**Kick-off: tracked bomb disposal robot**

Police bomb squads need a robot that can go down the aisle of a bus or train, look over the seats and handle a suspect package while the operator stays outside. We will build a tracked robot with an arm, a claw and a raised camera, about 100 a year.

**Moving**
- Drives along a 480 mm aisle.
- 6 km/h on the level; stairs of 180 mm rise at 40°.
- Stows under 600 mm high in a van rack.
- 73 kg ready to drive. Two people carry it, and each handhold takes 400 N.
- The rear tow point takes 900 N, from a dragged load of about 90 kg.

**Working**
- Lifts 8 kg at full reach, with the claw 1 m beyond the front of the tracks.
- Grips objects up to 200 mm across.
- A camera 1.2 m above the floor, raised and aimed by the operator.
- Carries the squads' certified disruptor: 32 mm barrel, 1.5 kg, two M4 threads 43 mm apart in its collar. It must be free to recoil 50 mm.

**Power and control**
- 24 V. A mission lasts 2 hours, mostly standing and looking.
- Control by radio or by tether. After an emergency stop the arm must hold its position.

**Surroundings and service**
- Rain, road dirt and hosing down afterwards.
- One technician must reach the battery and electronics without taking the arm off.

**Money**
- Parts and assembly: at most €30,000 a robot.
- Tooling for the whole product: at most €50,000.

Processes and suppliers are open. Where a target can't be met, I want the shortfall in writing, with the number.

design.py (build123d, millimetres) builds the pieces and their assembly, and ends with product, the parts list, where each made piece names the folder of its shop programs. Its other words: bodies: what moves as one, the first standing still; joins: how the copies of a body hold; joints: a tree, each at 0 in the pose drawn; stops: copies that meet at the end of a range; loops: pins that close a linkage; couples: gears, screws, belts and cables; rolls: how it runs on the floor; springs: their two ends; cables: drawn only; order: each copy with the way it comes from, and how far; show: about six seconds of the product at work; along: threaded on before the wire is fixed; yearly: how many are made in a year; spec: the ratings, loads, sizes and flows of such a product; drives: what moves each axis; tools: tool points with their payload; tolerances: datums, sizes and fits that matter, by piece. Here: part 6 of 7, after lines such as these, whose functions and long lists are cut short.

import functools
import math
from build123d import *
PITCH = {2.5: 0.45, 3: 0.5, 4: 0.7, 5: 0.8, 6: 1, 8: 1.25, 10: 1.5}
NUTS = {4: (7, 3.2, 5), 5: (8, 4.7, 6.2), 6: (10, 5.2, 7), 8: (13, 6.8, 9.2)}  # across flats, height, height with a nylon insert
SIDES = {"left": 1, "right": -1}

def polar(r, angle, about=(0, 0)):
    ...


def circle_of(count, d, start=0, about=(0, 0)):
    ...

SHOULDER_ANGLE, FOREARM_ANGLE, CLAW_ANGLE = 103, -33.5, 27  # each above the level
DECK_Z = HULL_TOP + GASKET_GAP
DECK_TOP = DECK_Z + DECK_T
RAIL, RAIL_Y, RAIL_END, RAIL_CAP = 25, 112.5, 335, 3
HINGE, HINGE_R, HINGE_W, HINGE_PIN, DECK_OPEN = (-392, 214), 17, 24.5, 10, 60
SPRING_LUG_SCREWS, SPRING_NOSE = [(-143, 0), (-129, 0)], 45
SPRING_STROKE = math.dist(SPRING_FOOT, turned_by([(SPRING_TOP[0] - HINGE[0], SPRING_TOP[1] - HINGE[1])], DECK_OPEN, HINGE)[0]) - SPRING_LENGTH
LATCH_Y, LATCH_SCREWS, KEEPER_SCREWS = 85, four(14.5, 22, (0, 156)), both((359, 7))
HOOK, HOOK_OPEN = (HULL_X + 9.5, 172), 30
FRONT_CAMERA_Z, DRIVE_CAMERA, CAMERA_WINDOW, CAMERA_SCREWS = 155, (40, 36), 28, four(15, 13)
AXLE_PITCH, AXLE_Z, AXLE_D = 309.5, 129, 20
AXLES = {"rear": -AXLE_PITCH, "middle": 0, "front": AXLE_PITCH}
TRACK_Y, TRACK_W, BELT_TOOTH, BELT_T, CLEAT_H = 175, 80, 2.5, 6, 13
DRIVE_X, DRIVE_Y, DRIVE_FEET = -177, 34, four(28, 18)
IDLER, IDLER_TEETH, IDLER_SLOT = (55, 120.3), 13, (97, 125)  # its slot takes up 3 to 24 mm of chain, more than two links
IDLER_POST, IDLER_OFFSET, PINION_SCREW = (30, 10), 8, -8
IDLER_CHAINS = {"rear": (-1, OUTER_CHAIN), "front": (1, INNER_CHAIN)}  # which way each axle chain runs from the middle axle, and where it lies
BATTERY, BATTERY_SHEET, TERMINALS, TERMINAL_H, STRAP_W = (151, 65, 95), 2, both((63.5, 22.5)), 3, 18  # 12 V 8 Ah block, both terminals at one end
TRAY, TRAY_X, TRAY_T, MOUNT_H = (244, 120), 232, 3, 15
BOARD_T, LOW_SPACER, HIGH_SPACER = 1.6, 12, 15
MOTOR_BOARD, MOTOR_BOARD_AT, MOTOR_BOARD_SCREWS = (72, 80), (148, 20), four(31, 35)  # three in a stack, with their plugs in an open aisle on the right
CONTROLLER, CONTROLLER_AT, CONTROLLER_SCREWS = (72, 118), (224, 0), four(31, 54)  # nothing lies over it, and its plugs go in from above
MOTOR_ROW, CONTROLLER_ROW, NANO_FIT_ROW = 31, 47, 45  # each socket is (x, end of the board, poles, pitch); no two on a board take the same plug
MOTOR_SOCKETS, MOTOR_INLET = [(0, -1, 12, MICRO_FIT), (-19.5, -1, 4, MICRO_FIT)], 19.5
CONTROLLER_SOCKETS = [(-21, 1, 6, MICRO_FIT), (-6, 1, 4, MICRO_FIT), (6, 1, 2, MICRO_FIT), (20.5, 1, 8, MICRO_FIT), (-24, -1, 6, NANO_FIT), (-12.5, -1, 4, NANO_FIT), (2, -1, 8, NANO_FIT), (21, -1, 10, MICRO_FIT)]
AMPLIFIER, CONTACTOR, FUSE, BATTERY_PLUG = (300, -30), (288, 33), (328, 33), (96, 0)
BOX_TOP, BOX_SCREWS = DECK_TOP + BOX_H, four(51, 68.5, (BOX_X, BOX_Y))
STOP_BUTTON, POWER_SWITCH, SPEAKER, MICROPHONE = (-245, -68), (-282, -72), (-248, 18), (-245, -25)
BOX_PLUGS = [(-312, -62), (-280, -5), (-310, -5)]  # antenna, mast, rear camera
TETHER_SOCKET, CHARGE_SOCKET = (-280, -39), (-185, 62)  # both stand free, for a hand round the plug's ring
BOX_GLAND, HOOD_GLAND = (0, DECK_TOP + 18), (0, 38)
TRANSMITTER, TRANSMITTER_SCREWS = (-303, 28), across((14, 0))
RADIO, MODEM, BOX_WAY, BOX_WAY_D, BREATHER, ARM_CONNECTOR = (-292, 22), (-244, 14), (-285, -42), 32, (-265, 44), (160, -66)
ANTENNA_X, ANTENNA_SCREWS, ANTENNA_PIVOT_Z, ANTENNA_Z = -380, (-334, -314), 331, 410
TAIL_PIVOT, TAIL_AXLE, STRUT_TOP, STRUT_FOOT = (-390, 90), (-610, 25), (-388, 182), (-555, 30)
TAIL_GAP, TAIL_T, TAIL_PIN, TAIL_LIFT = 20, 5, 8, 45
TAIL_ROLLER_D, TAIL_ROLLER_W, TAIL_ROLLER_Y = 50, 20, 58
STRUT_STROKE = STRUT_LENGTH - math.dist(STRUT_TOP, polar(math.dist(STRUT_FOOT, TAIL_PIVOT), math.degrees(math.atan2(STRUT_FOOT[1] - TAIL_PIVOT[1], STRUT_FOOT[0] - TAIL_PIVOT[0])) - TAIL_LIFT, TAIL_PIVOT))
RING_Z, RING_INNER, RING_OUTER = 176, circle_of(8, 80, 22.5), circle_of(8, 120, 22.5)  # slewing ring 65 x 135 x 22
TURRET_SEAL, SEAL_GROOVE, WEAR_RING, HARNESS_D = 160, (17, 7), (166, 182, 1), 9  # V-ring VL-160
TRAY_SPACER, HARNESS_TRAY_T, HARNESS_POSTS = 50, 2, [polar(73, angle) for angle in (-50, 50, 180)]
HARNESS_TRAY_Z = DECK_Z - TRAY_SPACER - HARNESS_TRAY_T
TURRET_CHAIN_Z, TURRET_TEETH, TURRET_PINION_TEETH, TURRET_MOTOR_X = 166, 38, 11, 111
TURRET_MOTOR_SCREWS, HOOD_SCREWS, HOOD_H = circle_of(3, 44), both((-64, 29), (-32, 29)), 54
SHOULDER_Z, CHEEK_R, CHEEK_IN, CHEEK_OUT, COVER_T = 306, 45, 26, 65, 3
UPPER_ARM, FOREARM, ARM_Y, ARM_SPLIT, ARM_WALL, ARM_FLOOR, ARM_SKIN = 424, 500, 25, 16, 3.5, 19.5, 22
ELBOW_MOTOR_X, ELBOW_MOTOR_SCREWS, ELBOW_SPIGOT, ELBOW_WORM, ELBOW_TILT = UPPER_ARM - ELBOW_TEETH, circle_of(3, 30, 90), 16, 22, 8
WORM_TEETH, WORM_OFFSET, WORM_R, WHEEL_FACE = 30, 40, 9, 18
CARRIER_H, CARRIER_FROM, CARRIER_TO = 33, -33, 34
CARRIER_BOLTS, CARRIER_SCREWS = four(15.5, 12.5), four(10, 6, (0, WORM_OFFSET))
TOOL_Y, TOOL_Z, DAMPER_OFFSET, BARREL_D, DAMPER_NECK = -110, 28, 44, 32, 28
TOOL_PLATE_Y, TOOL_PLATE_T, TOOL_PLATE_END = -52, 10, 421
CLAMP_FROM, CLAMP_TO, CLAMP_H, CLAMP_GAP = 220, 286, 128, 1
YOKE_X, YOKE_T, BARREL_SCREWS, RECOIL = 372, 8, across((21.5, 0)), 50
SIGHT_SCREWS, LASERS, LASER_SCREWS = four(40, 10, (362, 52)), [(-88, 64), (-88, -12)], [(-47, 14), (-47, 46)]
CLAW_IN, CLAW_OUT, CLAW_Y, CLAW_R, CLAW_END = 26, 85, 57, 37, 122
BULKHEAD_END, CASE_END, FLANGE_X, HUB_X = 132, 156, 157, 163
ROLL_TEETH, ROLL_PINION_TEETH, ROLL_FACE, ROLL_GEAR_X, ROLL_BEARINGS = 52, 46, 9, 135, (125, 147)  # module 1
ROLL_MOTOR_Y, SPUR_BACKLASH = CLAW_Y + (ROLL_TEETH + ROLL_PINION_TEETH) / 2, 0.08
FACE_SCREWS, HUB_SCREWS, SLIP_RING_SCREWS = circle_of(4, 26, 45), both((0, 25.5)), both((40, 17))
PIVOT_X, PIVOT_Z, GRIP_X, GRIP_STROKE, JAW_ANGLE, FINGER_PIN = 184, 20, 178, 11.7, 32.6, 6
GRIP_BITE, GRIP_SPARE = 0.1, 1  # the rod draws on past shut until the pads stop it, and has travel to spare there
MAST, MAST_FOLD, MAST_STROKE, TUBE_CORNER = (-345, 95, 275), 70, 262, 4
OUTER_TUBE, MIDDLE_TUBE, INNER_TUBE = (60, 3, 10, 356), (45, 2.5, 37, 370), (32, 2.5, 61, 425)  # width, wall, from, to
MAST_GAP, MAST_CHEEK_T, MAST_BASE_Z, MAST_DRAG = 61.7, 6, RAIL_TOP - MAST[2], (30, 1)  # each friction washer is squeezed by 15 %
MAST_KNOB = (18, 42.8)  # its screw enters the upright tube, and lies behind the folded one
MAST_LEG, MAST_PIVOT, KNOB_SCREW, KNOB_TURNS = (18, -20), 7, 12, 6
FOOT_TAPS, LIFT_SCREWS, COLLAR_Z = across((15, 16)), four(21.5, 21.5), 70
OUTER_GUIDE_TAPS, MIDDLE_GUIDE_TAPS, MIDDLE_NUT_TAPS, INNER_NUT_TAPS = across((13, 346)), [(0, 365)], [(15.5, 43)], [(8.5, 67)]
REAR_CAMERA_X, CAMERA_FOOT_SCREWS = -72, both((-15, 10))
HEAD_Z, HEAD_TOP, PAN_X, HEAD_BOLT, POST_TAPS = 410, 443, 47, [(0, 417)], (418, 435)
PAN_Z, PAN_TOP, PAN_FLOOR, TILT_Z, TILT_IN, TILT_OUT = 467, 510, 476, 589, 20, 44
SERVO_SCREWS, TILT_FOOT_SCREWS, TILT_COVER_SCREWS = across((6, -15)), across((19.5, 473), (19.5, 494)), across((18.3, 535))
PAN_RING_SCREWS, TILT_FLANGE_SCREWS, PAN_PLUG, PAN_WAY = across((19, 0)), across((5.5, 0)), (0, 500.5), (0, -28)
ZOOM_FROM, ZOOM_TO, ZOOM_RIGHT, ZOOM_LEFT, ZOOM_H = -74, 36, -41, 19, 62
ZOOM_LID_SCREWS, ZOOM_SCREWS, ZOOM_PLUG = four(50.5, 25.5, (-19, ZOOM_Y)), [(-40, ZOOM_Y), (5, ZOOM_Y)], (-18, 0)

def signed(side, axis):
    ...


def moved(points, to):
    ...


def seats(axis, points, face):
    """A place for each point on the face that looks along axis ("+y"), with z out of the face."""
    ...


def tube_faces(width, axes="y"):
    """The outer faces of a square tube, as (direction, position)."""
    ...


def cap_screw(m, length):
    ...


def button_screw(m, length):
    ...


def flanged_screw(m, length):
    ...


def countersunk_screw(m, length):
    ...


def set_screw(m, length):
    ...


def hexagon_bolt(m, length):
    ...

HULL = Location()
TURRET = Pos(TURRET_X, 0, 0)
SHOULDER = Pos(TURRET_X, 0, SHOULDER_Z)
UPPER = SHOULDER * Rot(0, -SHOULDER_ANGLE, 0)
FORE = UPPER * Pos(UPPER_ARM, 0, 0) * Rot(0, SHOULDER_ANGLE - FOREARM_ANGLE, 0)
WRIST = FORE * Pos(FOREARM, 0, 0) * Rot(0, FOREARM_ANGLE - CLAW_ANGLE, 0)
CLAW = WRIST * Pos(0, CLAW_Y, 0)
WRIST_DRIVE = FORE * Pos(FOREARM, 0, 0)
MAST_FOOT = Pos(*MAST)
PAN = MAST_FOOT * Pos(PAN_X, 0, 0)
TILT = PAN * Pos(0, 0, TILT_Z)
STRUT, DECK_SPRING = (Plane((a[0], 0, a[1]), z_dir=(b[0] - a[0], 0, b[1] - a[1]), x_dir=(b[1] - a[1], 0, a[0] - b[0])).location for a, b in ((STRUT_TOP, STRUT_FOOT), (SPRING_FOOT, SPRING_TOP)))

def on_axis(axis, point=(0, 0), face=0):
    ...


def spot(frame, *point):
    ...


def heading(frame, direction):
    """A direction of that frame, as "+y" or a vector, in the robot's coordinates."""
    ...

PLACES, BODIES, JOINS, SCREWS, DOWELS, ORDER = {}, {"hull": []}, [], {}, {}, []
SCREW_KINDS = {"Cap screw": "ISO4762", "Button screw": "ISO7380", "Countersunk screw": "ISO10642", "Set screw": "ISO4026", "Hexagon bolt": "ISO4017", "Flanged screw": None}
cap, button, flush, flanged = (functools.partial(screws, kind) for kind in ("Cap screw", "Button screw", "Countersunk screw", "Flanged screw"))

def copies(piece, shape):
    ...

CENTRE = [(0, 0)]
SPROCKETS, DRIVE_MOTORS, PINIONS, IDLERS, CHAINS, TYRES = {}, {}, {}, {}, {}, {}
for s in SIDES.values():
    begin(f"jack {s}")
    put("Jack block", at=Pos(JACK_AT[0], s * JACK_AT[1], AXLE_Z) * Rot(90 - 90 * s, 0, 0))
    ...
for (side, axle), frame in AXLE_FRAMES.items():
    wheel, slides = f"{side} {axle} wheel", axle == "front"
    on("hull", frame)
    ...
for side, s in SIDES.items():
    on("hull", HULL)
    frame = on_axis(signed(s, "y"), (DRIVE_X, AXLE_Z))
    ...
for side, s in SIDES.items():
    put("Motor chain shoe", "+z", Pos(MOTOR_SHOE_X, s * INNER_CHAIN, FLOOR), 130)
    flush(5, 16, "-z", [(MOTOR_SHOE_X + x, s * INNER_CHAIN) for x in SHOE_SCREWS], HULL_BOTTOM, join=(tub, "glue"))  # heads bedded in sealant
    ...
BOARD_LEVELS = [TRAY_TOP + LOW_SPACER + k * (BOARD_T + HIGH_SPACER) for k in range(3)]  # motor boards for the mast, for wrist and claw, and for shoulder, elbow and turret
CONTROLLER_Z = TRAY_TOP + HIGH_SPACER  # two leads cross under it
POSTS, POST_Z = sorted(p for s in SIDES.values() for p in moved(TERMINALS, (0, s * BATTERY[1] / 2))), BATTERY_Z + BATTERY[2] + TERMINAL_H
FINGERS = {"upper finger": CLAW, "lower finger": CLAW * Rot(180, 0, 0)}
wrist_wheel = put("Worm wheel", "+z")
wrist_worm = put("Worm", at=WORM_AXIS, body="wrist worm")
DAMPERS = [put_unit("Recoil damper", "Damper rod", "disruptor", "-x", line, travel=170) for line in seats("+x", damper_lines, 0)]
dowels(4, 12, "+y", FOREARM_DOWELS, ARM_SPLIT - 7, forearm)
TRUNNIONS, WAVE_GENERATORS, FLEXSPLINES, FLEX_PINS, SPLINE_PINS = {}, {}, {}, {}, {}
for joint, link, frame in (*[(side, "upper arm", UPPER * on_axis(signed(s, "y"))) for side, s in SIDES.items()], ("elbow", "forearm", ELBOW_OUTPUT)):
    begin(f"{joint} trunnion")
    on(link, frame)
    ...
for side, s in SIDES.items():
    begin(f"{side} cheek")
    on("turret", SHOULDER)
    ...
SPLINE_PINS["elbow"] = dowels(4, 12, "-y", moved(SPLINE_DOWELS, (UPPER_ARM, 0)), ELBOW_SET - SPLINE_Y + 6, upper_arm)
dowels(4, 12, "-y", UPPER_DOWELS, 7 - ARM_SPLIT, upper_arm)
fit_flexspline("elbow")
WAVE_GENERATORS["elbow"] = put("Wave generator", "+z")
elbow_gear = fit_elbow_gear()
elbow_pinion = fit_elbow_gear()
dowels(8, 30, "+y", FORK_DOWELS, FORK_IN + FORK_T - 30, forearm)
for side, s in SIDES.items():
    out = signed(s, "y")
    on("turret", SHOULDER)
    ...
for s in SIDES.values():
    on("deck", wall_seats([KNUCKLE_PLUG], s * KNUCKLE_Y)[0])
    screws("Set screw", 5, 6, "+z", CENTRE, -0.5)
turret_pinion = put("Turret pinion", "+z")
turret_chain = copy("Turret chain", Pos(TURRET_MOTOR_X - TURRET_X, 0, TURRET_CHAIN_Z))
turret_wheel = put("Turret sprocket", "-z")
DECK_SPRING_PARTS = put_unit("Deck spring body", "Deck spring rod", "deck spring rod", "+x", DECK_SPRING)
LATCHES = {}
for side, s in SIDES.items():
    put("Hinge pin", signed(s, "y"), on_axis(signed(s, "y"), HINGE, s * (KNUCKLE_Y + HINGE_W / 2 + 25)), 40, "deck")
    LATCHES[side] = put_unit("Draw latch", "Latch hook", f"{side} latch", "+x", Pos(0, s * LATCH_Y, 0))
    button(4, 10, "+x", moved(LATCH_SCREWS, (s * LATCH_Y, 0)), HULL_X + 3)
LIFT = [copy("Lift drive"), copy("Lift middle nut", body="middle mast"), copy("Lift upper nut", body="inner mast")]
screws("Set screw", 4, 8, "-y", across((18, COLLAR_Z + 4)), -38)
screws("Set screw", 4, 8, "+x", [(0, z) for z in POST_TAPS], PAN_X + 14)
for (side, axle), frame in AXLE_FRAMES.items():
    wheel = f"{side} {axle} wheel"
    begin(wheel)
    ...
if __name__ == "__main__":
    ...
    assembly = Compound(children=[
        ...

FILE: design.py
        *copies("Button screw M3x35", button_screw(3, 35)),  # Button screw M3x35
        *copies("Button screw M4x6", button_screw(4, 6)),  # Button screw M4x6
        *copies("Button screw M4x8", button_screw(4, 8)),  # Button screw M4x8
        *copies("Button screw M4x10", button_screw(4, 10)),  # Button screw M4x10
        *copies("Button screw M4x12", button_screw(4, 12)),  # Button screw M4x12
        *copies("Button screw M4x16", button_screw(4, 16)),  # Button screw M4x16
        *copies("Button screw M4x18", button_screw(4, 18)),  # Button screw M4x18
        *copies("Button screw M5x8", button_screw(5, 8)),  # Button screw M5x8
        *copies("Button screw M5x16", button_screw(5, 16)),  # Button screw M5x16
        *copies("Button screw M5x30", button_screw(5, 30)),  # Button screw M5x30
        *copies("Button screw M6x8", button_screw(6, 8)),  # Button screw M6x8
        *copies("Button screw M6x12", button_screw(6, 12)),  # Button screw M6x12
        *copies("Button screw M6x20", button_screw(6, 20)),  # Button screw M6x20
        *copies("Button screw M8x16", button_screw(8, 16)),  # Button screw M8x16
        *copies("Cap screw M3x6", cap_screw(3, 6)),  # Cap screw M3x6
        *copies("Cap screw M3x8", cap_screw(3, 8)),  # Cap screw M3x8
        *copies("Cap screw M3x10", cap_screw(3, 10)),  # Cap screw M3x10
        *copies("Cap screw M3x12", cap_screw(3, 12)),  # Cap screw M3x12
        *copies("Cap screw M3x14", cap_screw(3, 14)),  # Cap screw M3x14
        *copies("Cap screw M3x20", cap_screw(3, 20)),  # Cap screw M3x20
        *copies("Cap screw M4x14", cap_screw(4, 14)),  # Cap screw M4x14
        *copies("Cap screw M4x16", cap_screw(4, 16)),  # Cap screw M4x16
        *copies("Cap screw M4x35", cap_screw(4, 35)),  # Cap screw M4x35
        *copies("Cap screw M4x50", cap_screw(4, 50)),  # Cap screw M4x50
        *copies("Cap screw M4x65", cap_screw(4, 65)),  # Cap screw M4x65
        *copies("Cap screw M5x12", cap_screw(5, 12)),  # Cap screw M5x12
        *copies("Cap screw M5x16", cap_screw(5, 16)),  # Cap screw M5x16
        *copies("Cap screw M5x20", cap_screw(5, 20)),  # Cap screw M5x20
        *copies("Cap screw M5x25", cap_screw(5, 25)),  # Cap screw M5x25
        *copies("Cap screw M5x30", cap_screw(5, 30)),  # Cap screw M5x30
        *copies("Cap screw M5x35", cap_screw(5, 35)),  # Cap screw M5x35
        *copies("Cap screw M5x65", cap_screw(5, 65)),  # Cap screw M5x65
        *copies("Cap screw M6x14", cap_screw(6, 14)),  # Cap screw M6x14
        *copies("Cap screw M6x16", cap_screw(6, 16)),  # Cap screw M6x16
        *copies("Cap screw M6x20", cap_screw(6, 20)),  # Cap screw M6x20
        *copies("Cap screw M6x45", cap_screw(6, 45)),  # Cap screw M6x45
        *copies("Cap screw M6x75", cap_screw(6, 75)),  # Cap screw M6x75
        *copies("Cap screw M8x20", cap_screw(8, 20)),  # Cap screw M8x20
        *copies("Countersunk screw M3x6", countersunk_screw(3, 6)),  # Countersunk screw M3x6
        *copies("Countersunk screw M3x8", countersunk_screw(3, 8)),  # Countersunk screw M3x8
        *copies("Countersunk screw M3x10", countersunk_screw(3, 10)),  # Countersunk screw M3x10
        *copies("Countersunk screw M3x12", countersunk_screw(3, 12)),  # Countersunk screw M3x12
        *copies("Countersunk screw M3x14", countersunk_screw(3, 14)),  # Countersunk screw M3x14
        *copies("Countersunk screw M3x16", countersunk_screw(3, 16)),  # Countersunk screw M3x16
        *copies("Countersunk screw M4x8", countersunk_screw(4, 8)),  # Countersunk screw M4x8
        *copies("Countersunk screw M4x10", countersunk_screw(4, 10)),  # Countersunk screw M4x10
        *copies("Countersunk screw M4x16", countersunk_screw(4, 16)),  # Countersunk screw M4x16
        *copies("Countersunk screw M4x18", countersunk_screw(4, 18)),  # Countersunk screw M4x18
        *copies("Countersunk screw M4x20", countersunk_screw(4, 20)),  # Countersunk screw M4x20
        *copies("Countersunk screw M5x12", countersunk_screw(5, 12)),  # Countersunk screw M5x12
        *copies("Countersunk screw M5x14", countersunk_screw(5, 14)),  # Countersunk screw M5x14
        *copies("Countersunk screw M5x16", countersunk_screw(5, 16)),  # Countersunk screw M5x16
        *copies("Countersunk screw M5x20", countersunk_screw(5, 20)),  # Countersunk screw M5x20
        *copies("Countersunk screw M5x50", countersunk_screw(5, 50)),  # Countersunk screw M5x50
        *copies("Countersunk screw M6x12", countersunk_screw(6, 12)),  # Countersunk screw M6x12
        *copies("Countersunk screw M6x20", countersunk_screw(6, 20)),  # Countersunk screw M6x20
        *copies("Countersunk screw M6x25", countersunk_screw(6, 25)),  # Countersunk screw M6x25
        *copies("Countersunk screw M6x35", countersunk_screw(6, 35)),  # Countersunk screw M6x35
        *copies("Countersunk screw M6x40", countersunk_screw(6, 40)),  # Countersunk screw M6x40
        *copies("Flanged screw M4x8", flanged_screw(4, 8)),  # Flanged screw M4x8
        *copies("Flanged screw M6x6", flanged_screw(6, 6)),  # Flanged screw M6x6
        *copies("Hexagon bolt M6x16", hexagon_bolt(6, 16)),  # Hexagon bolt M6x16
        *copies("Hexagon bolt M6x45", hexagon_bolt(6, 45)),  # Hexagon bolt M6x45
        *copies("Set screw M4x6", set_screw(4, 6)),  # Set screw M4x6
        *copies("Set screw M4x8", set_screw(4, 8)),  # Set screw M4x8
        *copies("Set screw M5x6", set_screw(5, 6)),  # Set screw M5x6
    ])


# ================================================================ the product
BLACK, GREY, BRIGHT, STAINLESS, STEEL = "#24252a paint", "#6b6f75 plastic", "aluminium", "stainless steel", "steel"
MOULDED, RUBBER = "#2b2c30 plastic", "#55565a rubber"
MADE = {
    ("aluminium 5052-H32", BLACK): ["Hull tub", "Front panel", "Rear panel", "Chain guard", "Skid", "Battery strap"],
    ("aluminium 5052-H32", BRIGHT): ["Battery tray", "Electronics tray", "Harness tray"],
    ("aluminium 6061-T6", BLACK): [
        "Deck", "Hinge knuckle", "Hinge lug", "Eye plate", "Tow bar", "Handle bracket", "Handle bar", "Axle housing", "Axle cap", "Skid bracket", "Deck box", "Turret motor hood", "Rest post", "Antenna post", "Antenna holder",
        "Tail plate", "Tail block", "Strut clevis", "Tail spacer", "Tail stub", "Turret plate", "Left cheek", "Right cheek", "Cheek cover", "Upper arm", "Upper arm cover", "Arm hatch", "Forearm", "Forearm cover",
        "Left fork cover", "Right fork cover", "Tool plate", "Laser bracket", "Claw housing", "Claw cover", "Roll bulkhead", "Roll gear case", "Wrist stay", "Stay spacer", "Mast base", "Mast leg", "Mast cheek",
        "Mast bridge", "Mast foot", "Mast collar", "Head bracket", "Pan housing", "Tilt arm", "Tilt cover", "Zoom housing", "Zoom lid", "Lens hood"],
    ("aluminium 6061-T6", BRIGHT): ["Bearing spacer", "Wheel hub", "Motor bed", "Idler post", "Jack block", "Spring foot", "Spring lug", "Worm carrier", "Inner clamp", "Outer clamp", "Yoke"],
    ("aluminium 6061-T6", "#f0c419 paint"): ["Finger tip"],
    ("aluminium 6063-T6", BRIGHT): ["Rail"],
    ("aluminium 6063-T6", BLACK): ["Outer mast tube", "Middle mast tube", "Inner mast tube"],
    ("aluminium 7075-T6", BLACK): ["Left fork plate", "Right fork plate", "Roll spindle", "Claw hub", "Finger"],
    ("aluminium 7075-T6", BRIGHT): ["Trunnion", "Elbow stub", "Roll spacer"],
    ("mild steel S235", BLACK): ["Front handle", "Handle foot"],
    ("steel DC01", BLACK): ["Track guide"],
    ("structural steel S355", BLACK): ["Finger strap"],
    ("wear steel 450 HB", BLACK): ["Finger crank"],
    ("stainless steel 303", STAINLESS): ["Axle", "Inner spacer", "Clevis pin", "Spring pin", "Finger pin", "Shaft spacer", "Pan post"],
    ("stainless steel 304", STAINLESS): ["Wear ring"],
    ("alloy steel 42CrMo4", STEEL): ["Elbow input shaft", "Wrist shaft"],
    ("steel C45", STEEL): ["Elbow gear", "Roll gear", "Roll pinion"],
    ("acetal (POM)", MOULDED): ["Skid shoe", "Wall shoe", "Motor chain shoe", "Turret tensioner", "Rest pad", "Tail skid", "Outer mast guide", "Middle mast guide", "Middle mast slider", "Inner mast slider"],
    ("acetal (POM)", "#d9d8d0 plastic"): ["Tail roller"],
    ("PA6-GF30", MOULDED): ["Wheel disc"],
    ("rubber NR", RUBBER): ["Track"],
    ("rubber EPDM", "black rubber"): ["Box gasket", "Hood gasket", "Camera gasket", "Finger pad", "Friction washer"],
    ("foam", "black rubber"): ["Deck gasket", "Battery pad"],  # closed-cell EPDM
    ("FR4", "green plastic"): ["Motor board", "Controller board"],
}


def thread(male, d, places, start, stop, pitch=None):
    """Threads that run from start to stop below each place."""
    return [{"male": male, "d": d, "pitch": pitch or PITCH[d], "from": spot(p, 0, 0, -start), "to": spot(p, 0, 0, -stop)} for p in places]


def taps(d, axis, points, face, depth):
    return thread(False, d, seats(axis, points, face), 0, depth)


def nut_taps(tube, points):
    return [t for axis, face in tube_faces(tube[0] - 2 * tube[1] - 0.2) for t in taps(3, axis, points, face, 8.5)]


def stud(d, length, pitch=None, start=0):
    return thread(True, d, [HULL], start, length, pitch)


def bought(name, finish, grams, threads=(), **words):
    return {"bought": name, "finish": finish, "grams": grams, **({"threads": list(threads)} if threads else {}), **words}


def unit(name, finish, **parts):
    """A unit that moves: each part as (grams, threads)."""
    return {piece.replace("_", " "): bought(name, finish if k == 0 else STEEL, *part) for k, (piece, part) in enumerate(parts.items())}


DARK = "#1c1d20 plastic"
pieces = {name: {"folder": name.lower().replace(" ", "_"), "material": material, "finish": finish} for (material, finish), names in MADE.items() for name in names}
pieces |= {name: {"bought": f"{SCREW_KINDS[kind]} M{m}x{length}", "finish": STAINLESS} if SCREW_KINDS[kind] else bought(f"flanged button head screw ISO 7380-2 M{m} x {length}", STAINLESS, round(0.005 * m * m * (length + 2 * m), 1), stud(m, length)) for name, (kind, m, length) in SCREWS.items()}
pieces |= {f"{ring} ring {size}": {"bought": f"BEARING {size}"} for size in ("625", "6804") for ring in ("Inner", "Outer")}
pieces |= {name: {"bought": standard} for name, standard in {**{f"Lock nut M{m}": f"ISO10511 M{m}" for m in NUTS}, "Nut M5": "ISO4032 M5", "Nut M6": "ISO4032 M6", "Small washer M5": "ISO7089 M5", "Small washer M8": "ISO7089 M8", "Wing nut": "DIN315 M5", "E-clip 4": "DIN6799 4", "E-clip 6": "DIN6799 6", "Tilt seal": "ORING 18x1.5"}.items()}
pieces |= {name: bought(f"hardened dowel pin ISO 8734 {d} m6 x {length}", STEEL, round(0.0061 * d * d * length, 1)) for name, (d, length) in DOWELS.items()}
pieces |= {
    **unit("tapered roller bearing 32004, 20 x 42 x 15, static rating 27 kN", STEEL, Outer_ring_32004=[33], Inner_ring_32004=[65]),
    **unit("idler sprocket 06B, 13 teeth, with needle bearing on an M8 stud", STEEL, Idler_sprocket=[65], Idler_stud=[22, thread(True, 8, [on_axis("-z")], IDLER_OFFSET, IDLER_OFFSET + 21)]),
    **unit("sealed ball bearing 6808-2RS, 40 x 52 x 7", STEEL, Outer_ring_6808=[22], Inner_ring_6808=[11]),
    **unit("sealed ball bearing 6810-2RS, 50 x 65 x 7", STEEL, Outer_ring_6810=[35], Inner_ring_6810=[17]),
    **unit("sealed double-row angular contact ball bearing 3801-2RS, 12 x 21 x 7", STEEL, Outer_ring_3801=[5], Inner_ring_3801=[3]),
    **unit("angular contact ball bearing 7902, 15 x 28 x 7", STEEL, Outer_ring_7902=[11], Inner_ring_7902=[5]),
    **unit("sealed four-point contact slewing ring bearing 65 x 135 x 22", STEEL, Slewing_outer_ring=[950, taps(6, "+z", RING_OUTER, DECK_Z, 22)], Slewing_inner_ring=[650]),
    **unit("right-angle gear motor 24 V 350 W, 15:1 gearbox, with spring-applied brake and encoder", DARK, Drive_motor=[2990, [t for s in (-1, 1) for t in taps(6, signed(s, "y"), moved(DRIVE_FEET, (0, DRIVE_Y)), s * 40, 14)]], Drive_motor_shaft=[60, taps(6, "+z", CENTRE, 5.8, 13)]),
    **unit("worm gear motor 24 V 40 W, 290:1 self-locking gearbox, with multi-turn absolute RS-485 encoder", DARK, Turret_motor=[620, taps(5, "-z", TURRET_MOTOR_SCREWS, 0, 12)], Turret_motor_shaft=[70, taps(6, "+z", CENTRE, 5.8, 13)]),
    **unit("worm gear motor 24 V 150 W, 30:1 gearbox with through shaft, spring-applied brake and multi-turn absolute RS-485 encoder", DARK, Shoulder_motor=[840], Shoulder_motor_shaft=[110, taps(4, "+z", CENTRE, 60.8, 10) + taps(4, "-z", CENTRE, -60.8, 10)]),
    **unit("high-torque strain wave reducer set size 25, 100:1, with Oldham-coupled wave generator", STEEL, Circular_spline=[210, taps(3, "+z", circle_of(4, 78), CHEEK_OUT, 12)], Flexspline=[95], Wave_generator=[115]),
    **unit("worm gear motor 24 V 100 W, 30:1 gearbox, with spring-applied brake and multi-turn absolute RS-485 encoder", DARK, Elbow_motor=[700, taps(4, "+y", ELBOW_MOTOR_SCREWS, ARM_FLOOR, 12)], Elbow_motor_shaft=[20]),
    **unit("worm reducer set 30:1, centres 40, 45 N m: hardened and ground worm, throated bronze wheel", "bronze", Worm_wheel=[480], Worm=[85]),
    **unit("planetary gear motor 24 V 60 W, 51:1, with spring-applied brake and multi-turn absolute RS-485 encoder", DARK, Wrist_motor=[530, taps(4, "+x", CARRIER_BOLTS, CARRIER_FROM, 7)], Wrist_motor_shaft=[20]),
    **unit("sealed planetary gear motor 24 V 20 W, 265:1, with spring-applied brake and multi-turn absolute RS-485 encoder", DARK, Roll_motor=[370, taps(3, "+z", FACE_SCREWS, CLAW_END, 8)], Roll_motor_shaft=[15]),
    **unit("self-locking lead screw actuator 24 V 25 W, 2700 N, with absolute RS-485 encoder", DARK, Grip_actuator=[340, taps(3, "+z", FACE_SCREWS, FLANGE_X, 8)], Grip_rod=[35]),
    **unit("capsule slip ring with foot, 8 ways 2 A", DARK, Claw_slip_ring=[30], Claw_slip_rotor=[8]),
    **unit("through-bore slip ring 12 x 31, 12 ways 2 A", DARK, Pan_slip_ring=[35], Pan_slip_rotor=[10]),
    **unit("pan worm gear motor 24 V 5 W, self-locking gearbox, with absolute RS-485 encoder", DARK, Pan_motor=[95, taps(3, "-z", SERVO_SCREWS, 0, 7)], Pan_motor_shaft=[5]),
    **unit("tilt worm gear motor 24 V 5 W, self-locking gearbox, with absolute RS-485 encoder", DARK, Tilt_motor=[95, taps(3, "-z", SERVO_SCREWS, 0, 7)], Tilt_motor_flange=[10, taps(3, "-z", TILT_FLANGE_SCREWS, -4, 3.8)]),
    **unit("two-stage telescopic lead screw actuator 24 V 20 W, self-locking, with absolute RS-485 encoder and limit switches", DARK, Lift_drive=[360], Lift_middle_nut=[270, nut_taps(MIDDLE_TUBE, MIDDLE_NUT_TAPS)], Lift_upper_nut=[45, nut_taps(INNER_TUBE, INNER_NUT_TAPS)]),
    **unit("adjustable over-centre draw latch with safety catch, stainless, 3 kN", STAINLESS, Draw_latch=[70], Latch_hook=[15]),
    **unit("gas spring 18/8, 150 N, with eyes", BLACK, Strut_body=[110], Strut_rod=[55]),
    **unit("self-arresting gas spring 22/10, 1300 N rising to 1800 N, damped both ways, with eyes; its valve holds 850 N either way at any stroke", BLACK, Deck_spring_body=[220], Deck_spring_rod=[100]),
    **unit("hydraulic shock absorber 32 x 150, stroke 50, with return spring and clamping neck", BRIGHT, Recoil_damper=[255], Damper_rod=[75, taps(5, "+z", CENTRE, YOKE_X, 12)]),
    "Axle sprocket": bought("double simplex sprocket 06B, 19 teeth, bore 20 with keyway", STEEL, 330),
    "Drive pinion": bought("sprocket 06B, 13 teeth, bore 14 with keyway and M4 set screw hole", STEEL, 90, taps(4, "+x", [(0, PINION_SCREW)], 15.7, 6.4)),
    "Turret pinion": bought("sprocket 06B, 11 teeth, bore 14 with keyway", STEEL, 55),
    "Turret sprocket": bought("bolt-on aluminium sprocket 06B, 38 teeth", BRIGHT, 260),
    "Motor chain": bought("roller chain 06B-1, 44 links with a connecting link", STEEL, 170),
    "Axle chain": bought("roller chain 06B-1, 86 links with a connecting link", STEEL, 328),
    "Turret chain": bought("roller chain 06B-1, 56 links with a connecting link", STEEL, 215),
    "Tyre": bought("solid foam-core tyre 220 x 64, ribbed", "#5d6066 rubber", 900, material="rubber"),
    "Lugged tyre": bought("solid foam-core tyre 220 x 64, lugged", "#5d6066 rubber", 860, material="rubber"),
    "Axle seal": bought("radial shaft seal 28 x 42 x 7, NBR", "black rubber", 9, material="rubber NBR"),
    "Turret seal": bought("V-ring seal VL-160, NBR", "black rubber", 22, material="rubber NBR"),
    "Track cord": bought("endless aramid cord ply 80 x 1, rubberised, 500 N/mm", "#55565a rubber", 170, material="rubber"),
    "Rail cap": bought("end cap 25 x 25 for T-slot profile", DARK, 2),
    "Turret gland": bought("split diaphragm grommet 36 x 10 for a cable of 9, EPDM", "black rubber", 10, material="rubber EPDM"),
    "Harness grommet": bought("push-in cable grommet 15/9, EPDM", "black rubber", 1.5, material="rubber EPDM"),
    "Cable gland": bought("cable gland M12 x 1 for cables of 3 to 6.5, nickel-plated", STAINLESS, 14, stud(12, 5, 1)),
    "Load sensor": bought("bonded strain gauge bridge with RS-485 amplifier, potted, 12 V 0.25 W", DARK, 5),
    "Grommet": bought("push-in membrane grommet 12, for cables of 3 to 8, EPDM", "black rubber", 1, material="rubber EPDM"),
    "Lead grommet": bought("push-in cable grommet 7/3, EPDM", "black rubber", 0.3, material="rubber EPDM"),
    "Deck grommet": bought("push-in open grommet 32/27, EPDM", "black rubber", 3, material="rubber EPDM"),
    "Breather": bought("membrane vent plug M12 x 1, IP67", DARK, 4, stud(12, 10, 1)),  # lets the battery's gas out of the hull, and damp out of the arm
    "Arm connector": bought("keyed multi-pole connector block with foot, 40 ways 13 A and 2 coaxial", DARK, 45),
    "Rubber mount": bought("anti-vibration mount 20 x 15, M4 both ends", "black rubber", 12, taps(4, "+z", CENTRE, MOUNT_H, 6.5) + taps(4, "-z", CENTRE, 0, 6.5)),
    "Short key": bought("parallel key DIN 6885 A 6 x 6 x 18", STEEL, 5),
    "Long key": bought("parallel key DIN 6885 A 6 x 6 x 28", STEEL, 8),
    "Grip pin": bought("hardened dowel pin ISO 8734 6 m6 x 16", STEEL, 3.5),
    "Worm pin": bought("hardened dowel pin ISO 8734 3 m6 x 16", STEEL, 0.9),
    "Roll key": bought("parallel key DIN 6885 A 4 x 4 x 12", STEEL, 1.5),
    "Circlip 40": bought("circlip DIN 471 40 x 1.75", "blackened steel", 6, material="spring steel", flexible=True),
    "Washer M5": bought("large washer ISO 7093 M5", STAINLESS, 1.5),
    "Washer M6": bought("large washer ISO 7093 M6", STAINLESS, 3),
    "Washer M8": bought("large washer ISO 7093 M8", STAINLESS, 6),
    "Wheel washer": bought("supporting ring DIN 988 20 x 28 x 2", STAINLESS, 5),
    "Lynch pin": bought("lynch pin 4 x 28", STAINLESS, 4),
    "Lynch ring": bought("spring ring 28 x 1.6 for the lynch pin", STAINLESS, 1.4, material="spring steel", flexible=True),
    "Eye bolt": bought("eye bolt M8, stainless", STAINLESS, 30, stud(8, 11)),
    "Mast pivot": bought("low-head shoulder screw 8 x 7, M6", STAINLESS, 8, stud(6, MAST_PIVOT + 11, start=MAST_PIVOT)),
    "Hinge pin": bought("shoulder screw ISO 7379 10 x 25, M8", STAINLESS, 28, stud(8, 38, start=25)),
    "Slot nut": bought("T-slot nut M5", STEEL, 5, taps(5, "+z", CENTRE, 1.6, 4.4)),
    "Low spacer": bought("hexagon spacer M3 x 12, male and female", "brass", 3, stud(3, 6) + taps(3, "+z", CENTRE, LOW_SPACER, 7)),
    "High spacer": bought("hexagon spacer M3 x 15, male and female", "brass", 3, stud(3, 6) + taps(3, "+z", CENTRE, HIGH_SPACER, 7)),
    "Tray spacer": bought("hexagon spacer M4 x 50, male and female", "brass", 17, stud(4, 6) + taps(4, "+z", CENTRE, TRAY_SPACER, 9)),
    "Antenna knob": bought("star knob 36 with screw M8 x 35", DARK, 28, stud(8, 35)),
    "Mast knob": bought("star knob 36 with screw M8 x 12", DARK, 20, stud(8, KNOB_SCREW)),
    "Latch keeper": bought("keeper plate for draw latch, stainless", STAINLESS, 15),
    "Battery": bought("high-rate sealed lead-acid battery 12 V 8 Ah, 151 x 65 x 95, with M5 insert terminals", DARK, 2600, taps(5, "+z", TERMINALS, BATTERY[2] + TERMINAL_H, 8)),
    "Main fuse": bought("bolt-down fuse link 125 A, 32 V", DARK, 5),
    "Cable lug": bought("insulated cable lug 16 mm2, M5", "copper", 6),
    "Battery plug": bought("two-pole battery connector 120 A with foot, keyed", "red plastic", 60),
    "Fuse holder": bought("split-feed blade fuse block with negative bar and fuses of 15, 7.5, 3 and 5 A", DARK, 70),
    "Contactor": bought("contactor 24 V coil, 150 A", DARK, 190),
    "Drive amplifier": bought("dual DC motor driver 24 V, 2 x 45 A, limited to 60 A peak, with encoder inputs", BRIGHT, 160),
    "Data radio": bought("data radio module 900 MHz with audio channel, 12 V 3 W", BRIGHT, 55),
    "Tether modem": bought("tether modem for data, video and sound, with 2 W audio amplifier and microphone input, 12 V 4 W", BRIGHT, 35),
    "Video transmitter": bought("video transmitter 2.4 GHz with five-way video switch and built-in aerial, 12 V 5 W", "#c9ced6 paint", 90, taps(3, "-z", TRANSMITTER_SCREWS, 0, 8)),
    "Antenna": bought("whip antenna 900 MHz", GREY, 35, stud(10, 20, 1)),
    "Stop button": bought("emergency stop button 22 mm, 24 V 3 A", "red plastic", 35, stud(22, 22, 1.5)),
    "Power switch": bought("lit power switch 16 mm, 24 V 3 A", STAINLESS, 18, stud(16, 18, 1)),
    "Speaker": bought("sealed panel speaker 8 ohm 2 W", "white plastic", 25, stud(22, 16, 1.5)),
    "Microphone": bought("sealed panel microphone", "white plastic", 8, stud(12, 12, 1)),
    "Deck plug": bought("keyed circular connector M12 with plug", DARK, 22, stud(12, 10, 1)),
    "Camera plug": bought("keyed circular connector M8 with plug", STAINLESS, 7, stud(8, 6, 0.5)),
    "Tether socket": bought("keyed tether socket M20, IP67", STAINLESS, 35, stud(20, 12, 1.5)),
    "Charge socket": bought("keyed charging socket M20 with cap, 24 V 5 A, IP67", DARK, 25, stud(20, 12, 1.5)),
    "Drive camera": bought("sealed drive camera 12 V 2 W with infrared lamps", DARK, 80, taps(3, "+z", CAMERA_SCREWS, 0, 7) + taps(3, "-y", [(v, u) for u, v in CAMERA_FOOT_SCREWS], -18, 7)),
    "Claw camera": bought("sealed claw camera 12 V 2 W with LED", DARK, 45),
    "Aiming camera": bought("sealed aiming camera 12 V 3 W with laser and tool sockets", "#34353c paint", 330, taps(4, "+y", SIGHT_SCREWS, TOOL_PLATE_Y, 9)),
    "Zoom camera": bought("zoom camera block 30x with RS-485 control, 12 V 4 W", DARK, 230, taps(3, "-z", ZOOM_SCREWS, COVER_T - ZOOM_H / 2, 7)),
    "Coiled cord": bought("coiled cable, 5 twisted copper pairs (pan, tilt, 12 V, bus, video), stretches to 1 m", "black rubber", 45, material="rubber"),
    "Lens window": bought("glass window 46 x 2", "clear", 8, material="glass"),
    "Aiming laser": bought("green aiming laser 12 V 1 W", "#2a2c31 paint", 70, stud(12, 14, 1)),
    "Turret lamp": bought("sealed LED lamp 24 V 3 W", DARK, 12),
    "Disruptor": bought("certified recoilless disruptor, outer envelope only", STAINLESS, 1500, taps(4, "-z", BARREL_SCREWS, 0, 7)),
}


def hinge(name, parent, child, frame, axis, limits=None, point=(0, 0, 0), **words):
    return {"name": name, "type": "hinge", "on": parent, "moves": child, "at": spot(frame, *point), "axis": heading(frame, axis), **({"range": limits} if limits else {}), **words}


def slide(name, parent, child, frame, axis, stroke, point=(0, 0, 0), start=0, **words):
    return hinge(name, parent, child, frame, axis, [start, stroke], point, **words) | {"type": "slide"}


def wheel_joint(side, axle):
    return f"{side} track" if axle == "rear" else f"{side} {axle} wheel"


ELBOW_BEND, WRIST_BEND = FOREARM_ANGLE - SHOULDER_ANGLE, CLAW_ANGLE - FOREARM_ANGLE
joints = [
    *[hinge(wheel_joint(side, axle), "hull", f"{side} {axle} wheel", HULL, "+y", point=(x, s * TRACK_Y, AXLE_Z)) for side, s in SIDES.items() for axle, x in AXLES.items()],
    *[hinge(f"{side} pinion", "hull", f"{side} pinion", HULL, "+y", point=(DRIVE_X, s * (DRIVE_Y + 15), AXLE_Z)) for side, s in SIDES.items()],
    *[hinge(f"{side} {axle} idler", "hull", f"{side} {axle} idler", HULL, "+y", point=(run * IDLER[0], s * y, IDLER[1])) for side, s in SIDES.items() for axle, (run, y) in IDLER_CHAINS.items()],
    *[hinge(f"{side} latch", "hull", f"{side} latch", HULL, "+y", [0, HOOK_OPEN], (HOOK[0], s * LATCH_Y, HOOK[1]), holds_by=LATCHES[side]) for side, s in SIDES.items()],
    hinge("deck", "hull", "deck", HULL, "-y", [0, DECK_OPEN], (HINGE[0], 0, HINGE[1]), after={f"{side} latch": HOOK_OPEN for side in SIDES}, holds_by=DECK_SPRING_PARTS),
    hinge("deck spring swing", "hull", "deck spring rod", DECK_SPRING, "+y"),
    slide("deck spring", "deck spring rod", "deck spring body", DECK_SPRING, "+z", SPRING_STROKE, (0, 0, SPRING_NOSE + 4)),
    hinge("turret", "deck", "turret", TURRET, "+z", [-130, 130], (0, 0, DECK_Z - 10)),
    hinge("turret pinion", "deck", "turret pinion", HULL, "+z", point=(TURRET_MOTOR_X, 0, DECK_Z)),
    hinge("shoulder", "turret", "upper arm", SHOULDER, "-y", [-23 - SHOULDER_ANGLE, 177 - SHOULDER_ANGLE]),
    hinge("shoulder input", "upper arm", "shoulder input", SHOULDER, "-y"),
    hinge("elbow", "upper arm", "forearm", FORE, "-y", [-165 - ELBOW_BEND, 95 - ELBOW_BEND]),
    hinge("elbow input", "upper arm", "elbow input", FORE, "-y"),
    hinge("elbow pinion", "upper arm", "elbow pinion", UPPER, "-y", point=(ELBOW_MOTOR_X, 0, 0)),
    slide("recoil", "forearm", "disruptor", FORE, "-x", RECOIL, (CLAMP_TO, TOOL_Y, TOOL_Z + DAMPER_OFFSET), holds_by=DAMPERS[1]),
    hinge("wrist", "forearm", "wrist", WRIST, "-y", [-100 - WRIST_BEND, 165 - WRIST_BEND]),
    hinge("wrist worm", "forearm", "wrist worm", WRIST_DRIVE, "+x", point=(0, 0, WORM_OFFSET)),
    hinge("claw roll", "wrist", "claw", CLAW, "+x", point=(ROLL_GEAR_X, 0, 0)),
    hinge("roll pinion", "wrist", "roll pinion", WRIST, "+x", point=(CLAW_END, ROLL_MOTOR_Y, 0)),
    slide("grip", "claw", "grip rod", CLAW, "+x", GRIP_STROKE, (FLANGE_X - 10, 0, 0), -GRIP_BITE),
    *[hinge(finger, "claw", finger, frame, "-y", [-math.degrees(GRIP_BITE / PIVOT_Z), JAW_ANGLE], (PIVOT_X, 0, PIVOT_Z)) for finger, frame in FINGERS.items()],
    hinge("mast lock", "deck", "mast knob", MAST_FOOT, "-y", [0, 360 * math.ceil(KNOB_SCREW / PITCH[8])], (MAST_KNOB[0], -MAST_GAP / 2, MAST_KNOB[1]), pitch=PITCH[8], comes_out=True) | {"type": "screw"},

    hinge("mast fold", "deck", "mast", MAST_FOOT, "+y", [0, MAST_FOLD], after={"mast lock": 360 * KNOB_TURNS}, holds_by=["Friction washer-1", "Mast foot-1"]),
    slide("mast lift", "mast", "middle mast", MAST_FOOT, "+z", MAST_STROKE, (0, 0, 200)),
    slide("mast top stage", "middle mast", "inner mast", MAST_FOOT, "+z", MAST_STROKE, (0, 0, 200)),
    hinge("pan", "inner mast", "pan head", PAN, "+z", point=(0, 0, PAN_Z)),
    hinge("tilt", "pan head", "mast camera", TILT, "-y", [-60, 45], (0, TILT_IN + 8, 0)),
    hinge("tail bar", "hull", "tail bar", HULL, "+y", [0, TAIL_LIFT], (TAIL_PIVOT[0], 0, TAIL_PIVOT[1]), holds_by="load"),  # its gas spring presses it down, and the ground folds it up as the nose rises
    hinge("strut swing", "hull", "strut rod", STRUT, "+y"),
    slide("strut", "strut rod", "strut body", STRUT, "-z", STRUT_STROKE, (0, 0, 100)),
    *[hinge(f"{side} roller", "tail bar", f"{side} roller", HULL, "+y", point=(TAIL_AXLE[0], s * (TAIL_ROLLER_Y + 8), TAIL_AXLE[1])) for side, s in SIDES.items()],
]
couples = [
    *[couple for side in SIDES for couple in (
        {"follows": f"{side} pinion", "drive": f"{side} track", "between": [PINIONS[side], SPROCKETS[side, "rear"]], "belt": CHAINS[side, "motor"]},
        {"follows": f"{side} middle wheel", "drive": f"{side} track", "between": [SPROCKETS[side, "middle"], SPROCKETS[side, "rear"]], "belt": CHAINS[side, "rear"]},
        {"follows": f"{side} front wheel", "drive": f"{side} middle wheel", "between": [SPROCKETS[side, "front"], SPROCKETS[side, "middle"]], "belt": CHAINS[side, "front"]})],
    *[{"follows": f"{side} {axle} idler", "drive": f"{side} middle wheel", "between": [idler, SPROCKETS[side, "middle"]], "belt": CHAINS[side, axle], "crossed": True} for (side, axle), idler in IDLERS.items()],  # on the chain's back
    {"follows": "turret pinion", "drive": "turret", "between": [turret_pinion, turret_wheel], "belt": turret_chain},
    {"follows": "shoulder input", "drive": "shoulder", "ratio": -100, "between": [WAVE_GENERATORS["left"], FLEXSPLINES["left"]], "unit": True},
    {"follows": "elbow input", "drive": "elbow", "ratio": -100, "between": [WAVE_GENERATORS["elbow"], FLEXSPLINES["elbow"]], "unit": True},
    {"follows": "elbow pinion", "drive": "elbow input", "ratio": -1, "between": [elbow_pinion, elbow_gear]},
    {"follows": "wrist worm", "drive": "wrist", "ratio": WORM_TEETH, "between": [wrist_worm, wrist_wheel], "unit": True},
    {"follows": "roll pinion", "drive": "claw roll", "ratio": -ROLL_TEETH / ROLL_PINION_TEETH, "between": ["Roll pinion-1", "Roll gear-1"]},
    {"follows": "mast top stage", "drive": "mast lift", "ratio": 1, "between": [LIFT[2], LIFT[1]], "unit": True},
]


def cable(d, *legs, finish="black rubber"):
    """Each leg is a body, its frame and the corners on it; corners are rounded to 3.5 diameters where there is room."""
    corners = [(body, Vector(spot(frame, *p))) for body, frame, *points in legs for p in points]
    runs = [b[1] - a[1] for a, b in zip(corners, corners[1:])]
    wanted = [0, *[3.5 * d * math.tan(math.radians(a.get_angle(b) / 2)) for a, b in zip(runs, runs[1:])], 0]
    share = [min(1, 0.99 * run.length / (a + b or 1)) for run, a, b in zip(runs, wanted, wanted[1:])]
    back = [length * min(share[max(k - 1, 0):k + 1]) for k, length in enumerate(wanted)]
    ends = [(corners[k + e][0], corners[k + e][1] + run.normalized() * back[k + e] * (1 - 2 * e), run.normalized()) for k, run in enumerate(runs) for e in (0, 1)]
    return {"d": d, "finish": finish, "through": [[body, [round(v, 2) for v in at], [round(v, 4) for v in along]] for body, at, along in ends]}


def in_hull(d, *points, **words):
    return cable(d, ("hull", HULL, *points), **words)


def on_deck(d, *points):
    return cable(d, ("deck", HULL, *points))


def to_deck(d, start, lane, inner, loop, *end):
    """From the aisle beside the boards up to a lane beside the battery, past the wall shoe, and round a slack loop at the hinges onto the deck."""
    (y, z), (x, back, level) = lane, loop
    return cable(d, ("hull", HULL, *start, (40, y, z), (-105, y, z), (-150, inner, z), (-205, inner, z), (-260, y, z), (x, y, level)), ("deck", HULL, (x, back, level), *end))


def controller_plug(k):
    """The mouth of a socket of the controller board."""
    x, end, *_ = CONTROLLER_SOCKETS[k]
    return CONTROLLER_AT[0] + x, end * (CONTROLLER_ROW - 1.5), CONTROLLER_Z + 11


def above(point, z):
    return (*point[:2], z)


def box_way(dx, dy):
    """Up through the deck, into the box."""
    x, y = BOX_WAY[0] + dx, BOX_WAY[1] + dy
    return (x - 9, y, 188), (x + 9, y, 214)


def winding(turns, start, radii, levels):
    """Corners round a spiral or coil, eight to a turn, as (u, v, level); negative turns run clockwise."""
    count = round(8 * abs(turns))
    between = lambda ends, k: ends[0] + (ends[1] - ends[0]) * k / count
    return [(*polar(between(radii, k) / math.cos(math.pi / 8), between((start, start + 360 * turns), k)), between(levels, k)) for k in range(count + 1)]


# Rails
#   24 V battery   two 12 V blocks, in series through the 125 A fuse; 16 mm2 leads and the battery plug, which isolates the robot; feeds the contactor, and the controller board through a 5 A fuse
#   24 V control   3.8 A at most, behind a soft-start transistor on the controller board; the power switch carries only its gate's 0.3 mA
#   24 V drives    behind the 150 A contactor, whose coil current passes the stop button; feeds the drive amplifier (2 x 45 A, limited to 60 A each) and, through 15, 7.5 and 3 A fuses, the motor boards
#   0 V            from the battery plug to the amplifier and the negative bar; each board's supply cable has its own return core
#   12 V, 2 A      converter on the controller board: five cameras 13 W, lasers 2 W, nine encoders and the load sensor 2.5 W; 17.5 W of 24
#   12 V links     a second 2 A converter: radio 3 W, transmitter 5 W, modem 4 W; 12 W of 24
#   5 V, 0.5 A     a converter on each board, for its own logic
# Loads, their drivers and cables
#   track motors 18 A, encoders                  drive amplifier                     track motor cables
#   track brakes 0.5 A each                      controller board, past stop button  amplifier cable, track motor cables
#   shoulder 7.3 A, elbow 4.9 A, turret 2.1 A    top motor board                     trunk, arm connector, arm harness; turret cable
#   wrist 3 A, roll 1.1 A, grip 1.3 A            middle motor board                  trunk, arm connector, arm harness, claw slip ring
#   four arm brakes 0.25 A each                  controller board, past stop button  trunk, arm connector, arm harness
#   lift 1 A, pan 0.3 A, tilt 0.3 A              bottom motor board                  mast cable, coiled cord, pan slip ring
#   absolute encoders, load sensor, zoom         controller board's 12 V and bus     one RS-485 pair in each of arm harness, turret cable and mast cable; encoders keep their place without power
#   stop button, power switch                    controller board, contactor coil    stop cable
#   lamps 0.25 A, lasers, 12 V for arm cameras   controller board                    trunk, arm harness, lamp leads
#   video of aiming and claw camera              the transmitter's video switch      arm harness, arm connector, arm video lead
#   video of front, rear and mast camera         the transmitter's video switch      deck harness; rear and mast video leads
#   speaker, microphone, tether socket           tether modem                        their leads; the deck harness has a serial pair for the modem and one for the radio
# Cores
#   arm harness, 9 mm     pairs for shoulder (1 mm2), elbow (0.75), wrist (0.5), roll, grip, brakes, lamps, 12 V and bus; one core for the lasers; two coaxial: 19 cores and 2 coaxial
#   past the shoulder     8 mm, without shoulder and lamps; past the elbow's motor 7 mm; to the claw 6 mm. Inside the links the cores lie loose beside the motors, and are left out there
#   coiled cord           pairs for pan, tilt, 12 V, bus and video: 10 cores, and 10 of the slip ring's 12 ways; the mast's plug has these and the lift's pair
# Once they have pulled in, the brakes and the contactor's coil are held at half voltage, on a quarter of the power, by pulsing their outputs.
# The load sensor reads the upper arm's bending, at rest and in every move. From it and the encoders the controller works out load and tipping moment, and stops turret, shoulder and elbow
# at 80 % of what tips the robot: 8 kg at full reach ahead, 4.5 kg at full reach abeam. Its tilt sensor lowers that on a slope.
LOW, MIDDLE, HIGH = (level + BOARD_T + 4 for level in BOARD_LEVELS)
EDGE, (MOTOR_PLUG, BUS_PLUG), INLET = MOTOR_BOARD_AT[1] - MOTOR_BOARD[1] / 2, (MOTOR_BOARD_AT[0] + x for x, *_ in MOTOR_SOCKETS), MOTOR_BOARD_AT[0] + MOTOR_INLET
SUPPLY_PLUG, LINK_PLUG, COIL_PLUG, TRACKS_PLUG, PANEL_PLUG, MAST_PLUG, RADIO_PLUG, ARM_PLUG = (controller_plug(k) for k in range(len(CONTROLLER_SOCKETS)))
LOW_LANE, HIGH_LANE, LOOP_X, LUG_Z, SPIRAL_Z, RED = 178, 188, -345, POST_Z + 3.5, HARNESS_TRAY_Z + HARNESS_TRAY_T + HARNESS_D / 2 + 0.1, "red rubber"
HARNESS_RISE = [(*polar(r, angle), z) for r, angle, z in ((42, -52, SPIRAL_Z), (36.5, 10, SPIRAL_Z), (38, 100, 172), (2, 160, 203))]  # from the spiral's inner end to the turret's gland
ELBOW_COIL = [(99 + u, y, 15.5 + v) for u, v, y in winding(-2.125, 160, (21.4, 21.4), (-8, 8))]  # pays out as the elbow opens
CABLES = [
    *[in_hull(7, (83.5, s * 55, LUG_Z), (110, s * 55, LUG_Z), (102, s * 55, 118), (BATTERY_PLUG[0], s * 7, 118), finish=colour) for s, colour in ((1, RED), (-1, "black rubber"))],  # battery to plug
    in_hull(7, (106, 4, 99), (130, 4, 96), (190, 4, 96), (235, 33, 95.6), (266, 33, 99), finish=RED),  # plug to contactor
    in_hull(7, (106, -4, 99), (130, -4, 96), (190, -4, 96), (235, -32, 96), (255, -32, 99), (274, -32, 99)),  # return, to the amplifier
    in_hull(7, (286, 14, 108), (286, -1, 108), finish=RED),  # contactor to amplifier
    *[in_hull(5, (310, y, 106), (316, y, 106), finish=RED) for y in (25, 41)],  # the fuse block's feeds, from before and behind the contacts
    in_hull(5, (321, -1, 108), (321, 14, 108)),  # return, to the negative bar
    *[in_hull(5, (317 + 5.5 * k, 20, 122), (317 + 5.5 * k, 20, 140), (317 + 5.5 * k, -20 - 6 * k, 140), (222, -20 - 6 * k, 140), (192, -37 - 3 * k, z + 2.5 * k), (INLET, -37 - 3 * k, z + k), (INLET, EDGE, z))  # the motor boards' twin supply cables
      for k, z in enumerate((HIGH, MIDDLE, LOW))],
    in_hull(5, (332, 44, 122), (332, 44, 142), (270, 36, 142), (224, 36, 142), above(SUPPLY_PLUG, 142), SUPPLY_PLUG),  # the controller's
    in_hull(3, (266, 28, 128), (240, 28, 136), above(COIL_PLUG, 136), COIL_PLUG),  # contactor coil
    in_hull(3, LINK_PLUG, above(LINK_PLUG, 136), (196, 20, 136), (190, -34, 134), (BUS_PLUG, -34, 134), (BUS_PLUG, EDGE, HIGH)),  # bus
    *[in_hull(3, (BUS_PLUG, EDGE, z), (BUS_PLUG, EDGE - 19, z), (BUS_PLUG, EDGE - 19, z - 18), (BUS_PLUG, EDGE, z - 18)) for z in (HIGH + 1, MIDDLE + 1)],
    in_hull(4, TRACKS_PLUG, above(TRACKS_PLUG, 141), (258, 6, 133), (296, -10, 134), (296, -10, 118)),  # amplifier cable
    in_hull(3, (332, 0, 141), (262, 0, 141), (254, 28, 137), above(TRACKS_PLUG, 137), TRACKS_PLUG),  # front camera
    *[in_hull(7, *start, (200, s * 46, 96), (128, s * 46, 96), (108, s * 48, 100), (86, s * 48, 105), (86, s * 46, 160), (86, s * 76, 184), (40, s * 76, LOW_LANE), (-105, s * 76, LOW_LANE), (-160, s * 44, LOW_LANE), (-260, s * 44, 184), (-260, s * 44, 158))  # track motor cables
      for s, start in ((-1, [(274, -46, 99)]), (1, [(274, -14, 103), (246, -14, 103), (220, 46, 103)]))],
    cable(4, ("deck", HULL, (*CHARGE_SOCKET, DECK_Z - 6), (*CHARGE_SOCKET, 175), (-230, 62, 190), (LOOP_X, 56, 192)),  # charging socket, round a loop at the left hinge
          ("hull", HULL, (LOOP_X, 88, 180), (-260, 88, LOW_LANE), (-215, 72, LOW_LANE), (-150, 72, LOW_LANE), (-105, 88, LOW_LANE), (170, 88, LOW_LANE), (194, 58, 170), (194, 54, 140), SUPPLY_PLUG)),
    on_deck(4, (*TETHER_SOCKET, BOX_TOP - 12), (*TETHER_SOCKET, 216), (MODEM[0] - 7, -30, 211), (MODEM[0] - 7, -5, 211)),  # tether
    to_deck(5, [RADIO_PLUG, above(RADIO_PLUG, 142), (190, -57, 142), (139, -57, 142), (135, -57, 170), (110, -88, 172)], (-88, HIGH_LANE), -54, (LOOP_X + 12, -45, 191), *box_way(4, 5), (-272, 3, 211)),  # deck harness, to the radio
    on_deck(4, (-264, 22, 211), (-259, 22, 211)),  # and on to the modem
    to_deck(3, [PANEL_PLUG, above(PANEL_PLUG, 136), (180, -59, 136), (128, -59, 136), (128, -59, 168), (115, -94, 168)], (-94, LOW_LANE), -58, (LOOP_X + 12, -53, 183), *box_way(4, -7), (-254, -62, 222)),  # stop cable
    on_deck(2.5, (-256, -69, 226), (-274, -71, 226)),  # stop button to power switch
    on_deck(2, (*SPEAKER, 216), (*SPEAKER, BOX_TOP - 16)),
    on_deck(2, (-252, -5, 213), (*MICROPHONE, 213), (*MICROPHONE, BOX_TOP - 12)),
    on_deck(2, (BOX_PLUGS[0][0], 3, 212), (*BOX_PLUGS[0], 212), (*BOX_PLUGS[0], BOX_TOP - 10)),  # radio to antenna plug
    on_deck(2, (-288, 30, 216), (-288, 30, 224), (-302, 30, 224), (-302, 30, BOX_TOP)),  # the deck harness's branch to the transmitter
    *[on_deck(2, (*plug, BOX_TOP - 10), (*plug, 221), (x, 27, 221), (x, 27, BOX_TOP)) for plug, x in zip(BOX_PLUGS[1:], (-301, -305))],  # mast and rear video leads
    on_deck(2.5, (140, -76, 194), (100, -70, 195), (-230, -70, 195), (-272, -42, 190), (-296, -42, 218), (-304.5, -15, 218), (-304.5, 29.5, 218), (-304.5, 29.5, BOX_TOP)),  # arm video lead
    to_deck(5, [(MOTOR_PLUG + 6, EDGE, HIGH), (MOTOR_PLUG + 6, -53, HIGH + 2), (147, -54, 171), (132, -102, 171)], (-102, LOW_LANE), -68, (LOOP_X, -40, 183),  # turret cable
            *box_way(-1, -1), (-262, 0, 222), (-180, 0, 222), (-145, -30, 210), (-45, -40, 210), (-5, 0, DECK_TOP + HOOD_GLAND[1]), (48, 0, DECK_TOP + HOOD_GLAND[1])),
    to_deck(5, [(MOTOR_PLUG, EDGE, LOW), (MOTOR_PLUG, -56, LOW), (121, -57, 122), (120, -57, 169), (100, -96, 170)], (-96, HIGH_LANE), -63, (LOOP_X, -33, 191),  # mast cable, to its plug
            *box_way(-6, 5), (*BOX_PLUGS[1], 213), (*BOX_PLUGS[1], BOX_TOP - 10)),
    *[in_hull(3, MAST_PLUG, above(MAST_PLUG, 139), (190, -55, 130), *end) for end in ([(160, -58, LOW), (133, -56.5, LOW + 7)], [(172, -53, 150), (152, -53, 155)])],  # 12 V and bus, into the mast cable and the turret cable
    on_deck(4, (*BOX_PLUGS[0], 274), (*BOX_PLUGS[0], 356), (ANTENNA_X, -82, 356), (ANTENNA_X, -RAIL_Y, 360), (ANTENNA_X, -RAIL_Y, ANTENNA_Z - 20)),
    cable(4, ("deck", HULL, (*BOX_PLUGS[2], 274), (*BOX_PLUGS[2], 340)), ("mast", MAST_FOOT, (-48, -60, 100), (-48, 0, 96), (REAR_CAMERA_X, 0, 96))),
    cable(4, ("deck", HULL, (*BOX_PLUGS[1], 274), (*BOX_PLUGS[1], 318), (-392, 20, 305), (-398, MAST[1], 284), (-388, MAST[1], 248)), ("mast", MAST_FOOT, (0, 0, -27), (0, 0, -11))),  # lift drive
    cable(5, ("deck", HULL, (*BOX_PLUGS[1], 274), (*BOX_PLUGS[1], 298), (-245, 40, 300), (-255, MAST[1], 295)), ("mast", PAN, (0, 0, 38), (0, 0, COLLAR_Z - 4))),  # to the coiled cord
    cable(3, ("inner mast", PAN, (0, 0, HEAD_Z - 20), (-2, 0, HEAD_TOP), (6, 0, HEAD_TOP + 5))),  # coiled cord to slip ring
    cable(3, ("pan head", PAN, (0, -15.5, 454), (*PAN_WAY, 454), (*PAN_WAY, PAN_FLOOR))),  # slip ring to pan motor
    cable(3, ("pan head", PAN, (0, 12, 493), (0, 33, 493), (0, 33, TILT_Z - 44))),  # tilt motor
    cable(2.5, ("pan head", PAN, (0, -5, 496), (0, -18, PAN_PLUG[1]), (0, -42, PAN_PLUG[1]))),
    cable(3.5, ("pan head", PAN, (0, -60, PAN_PLUG[1]), (0, -76, PAN_PLUG[1]), (14, -76, 545)), ("mast camera", TILT, (ZOOM_PLUG[0], -72, 0), (ZOOM_PLUG[0], ZOOM_RIGHT - 12, 0)), finish="light grey rubber"),  # zoom camera
    to_deck(9, [(156, -46, 122), (124, -46, 122), (120, -46, 178), (80, -78, HIGH_LANE)], (-78, HIGH_LANE), -42, (LOOP_X, -21, 170), (-270, -21, 191), (70, -26, 191), (115, -54, 191), (140, -54, 191)),  # trunk, to the arm connector
    in_hull(4, (MOTOR_PLUG, EDGE, HIGH), (MOTOR_PLUG, -44, HIGH), (178, -46, 149), (178, -46, 122), (156, -46, 122)),  # its branches: shoulder and elbow
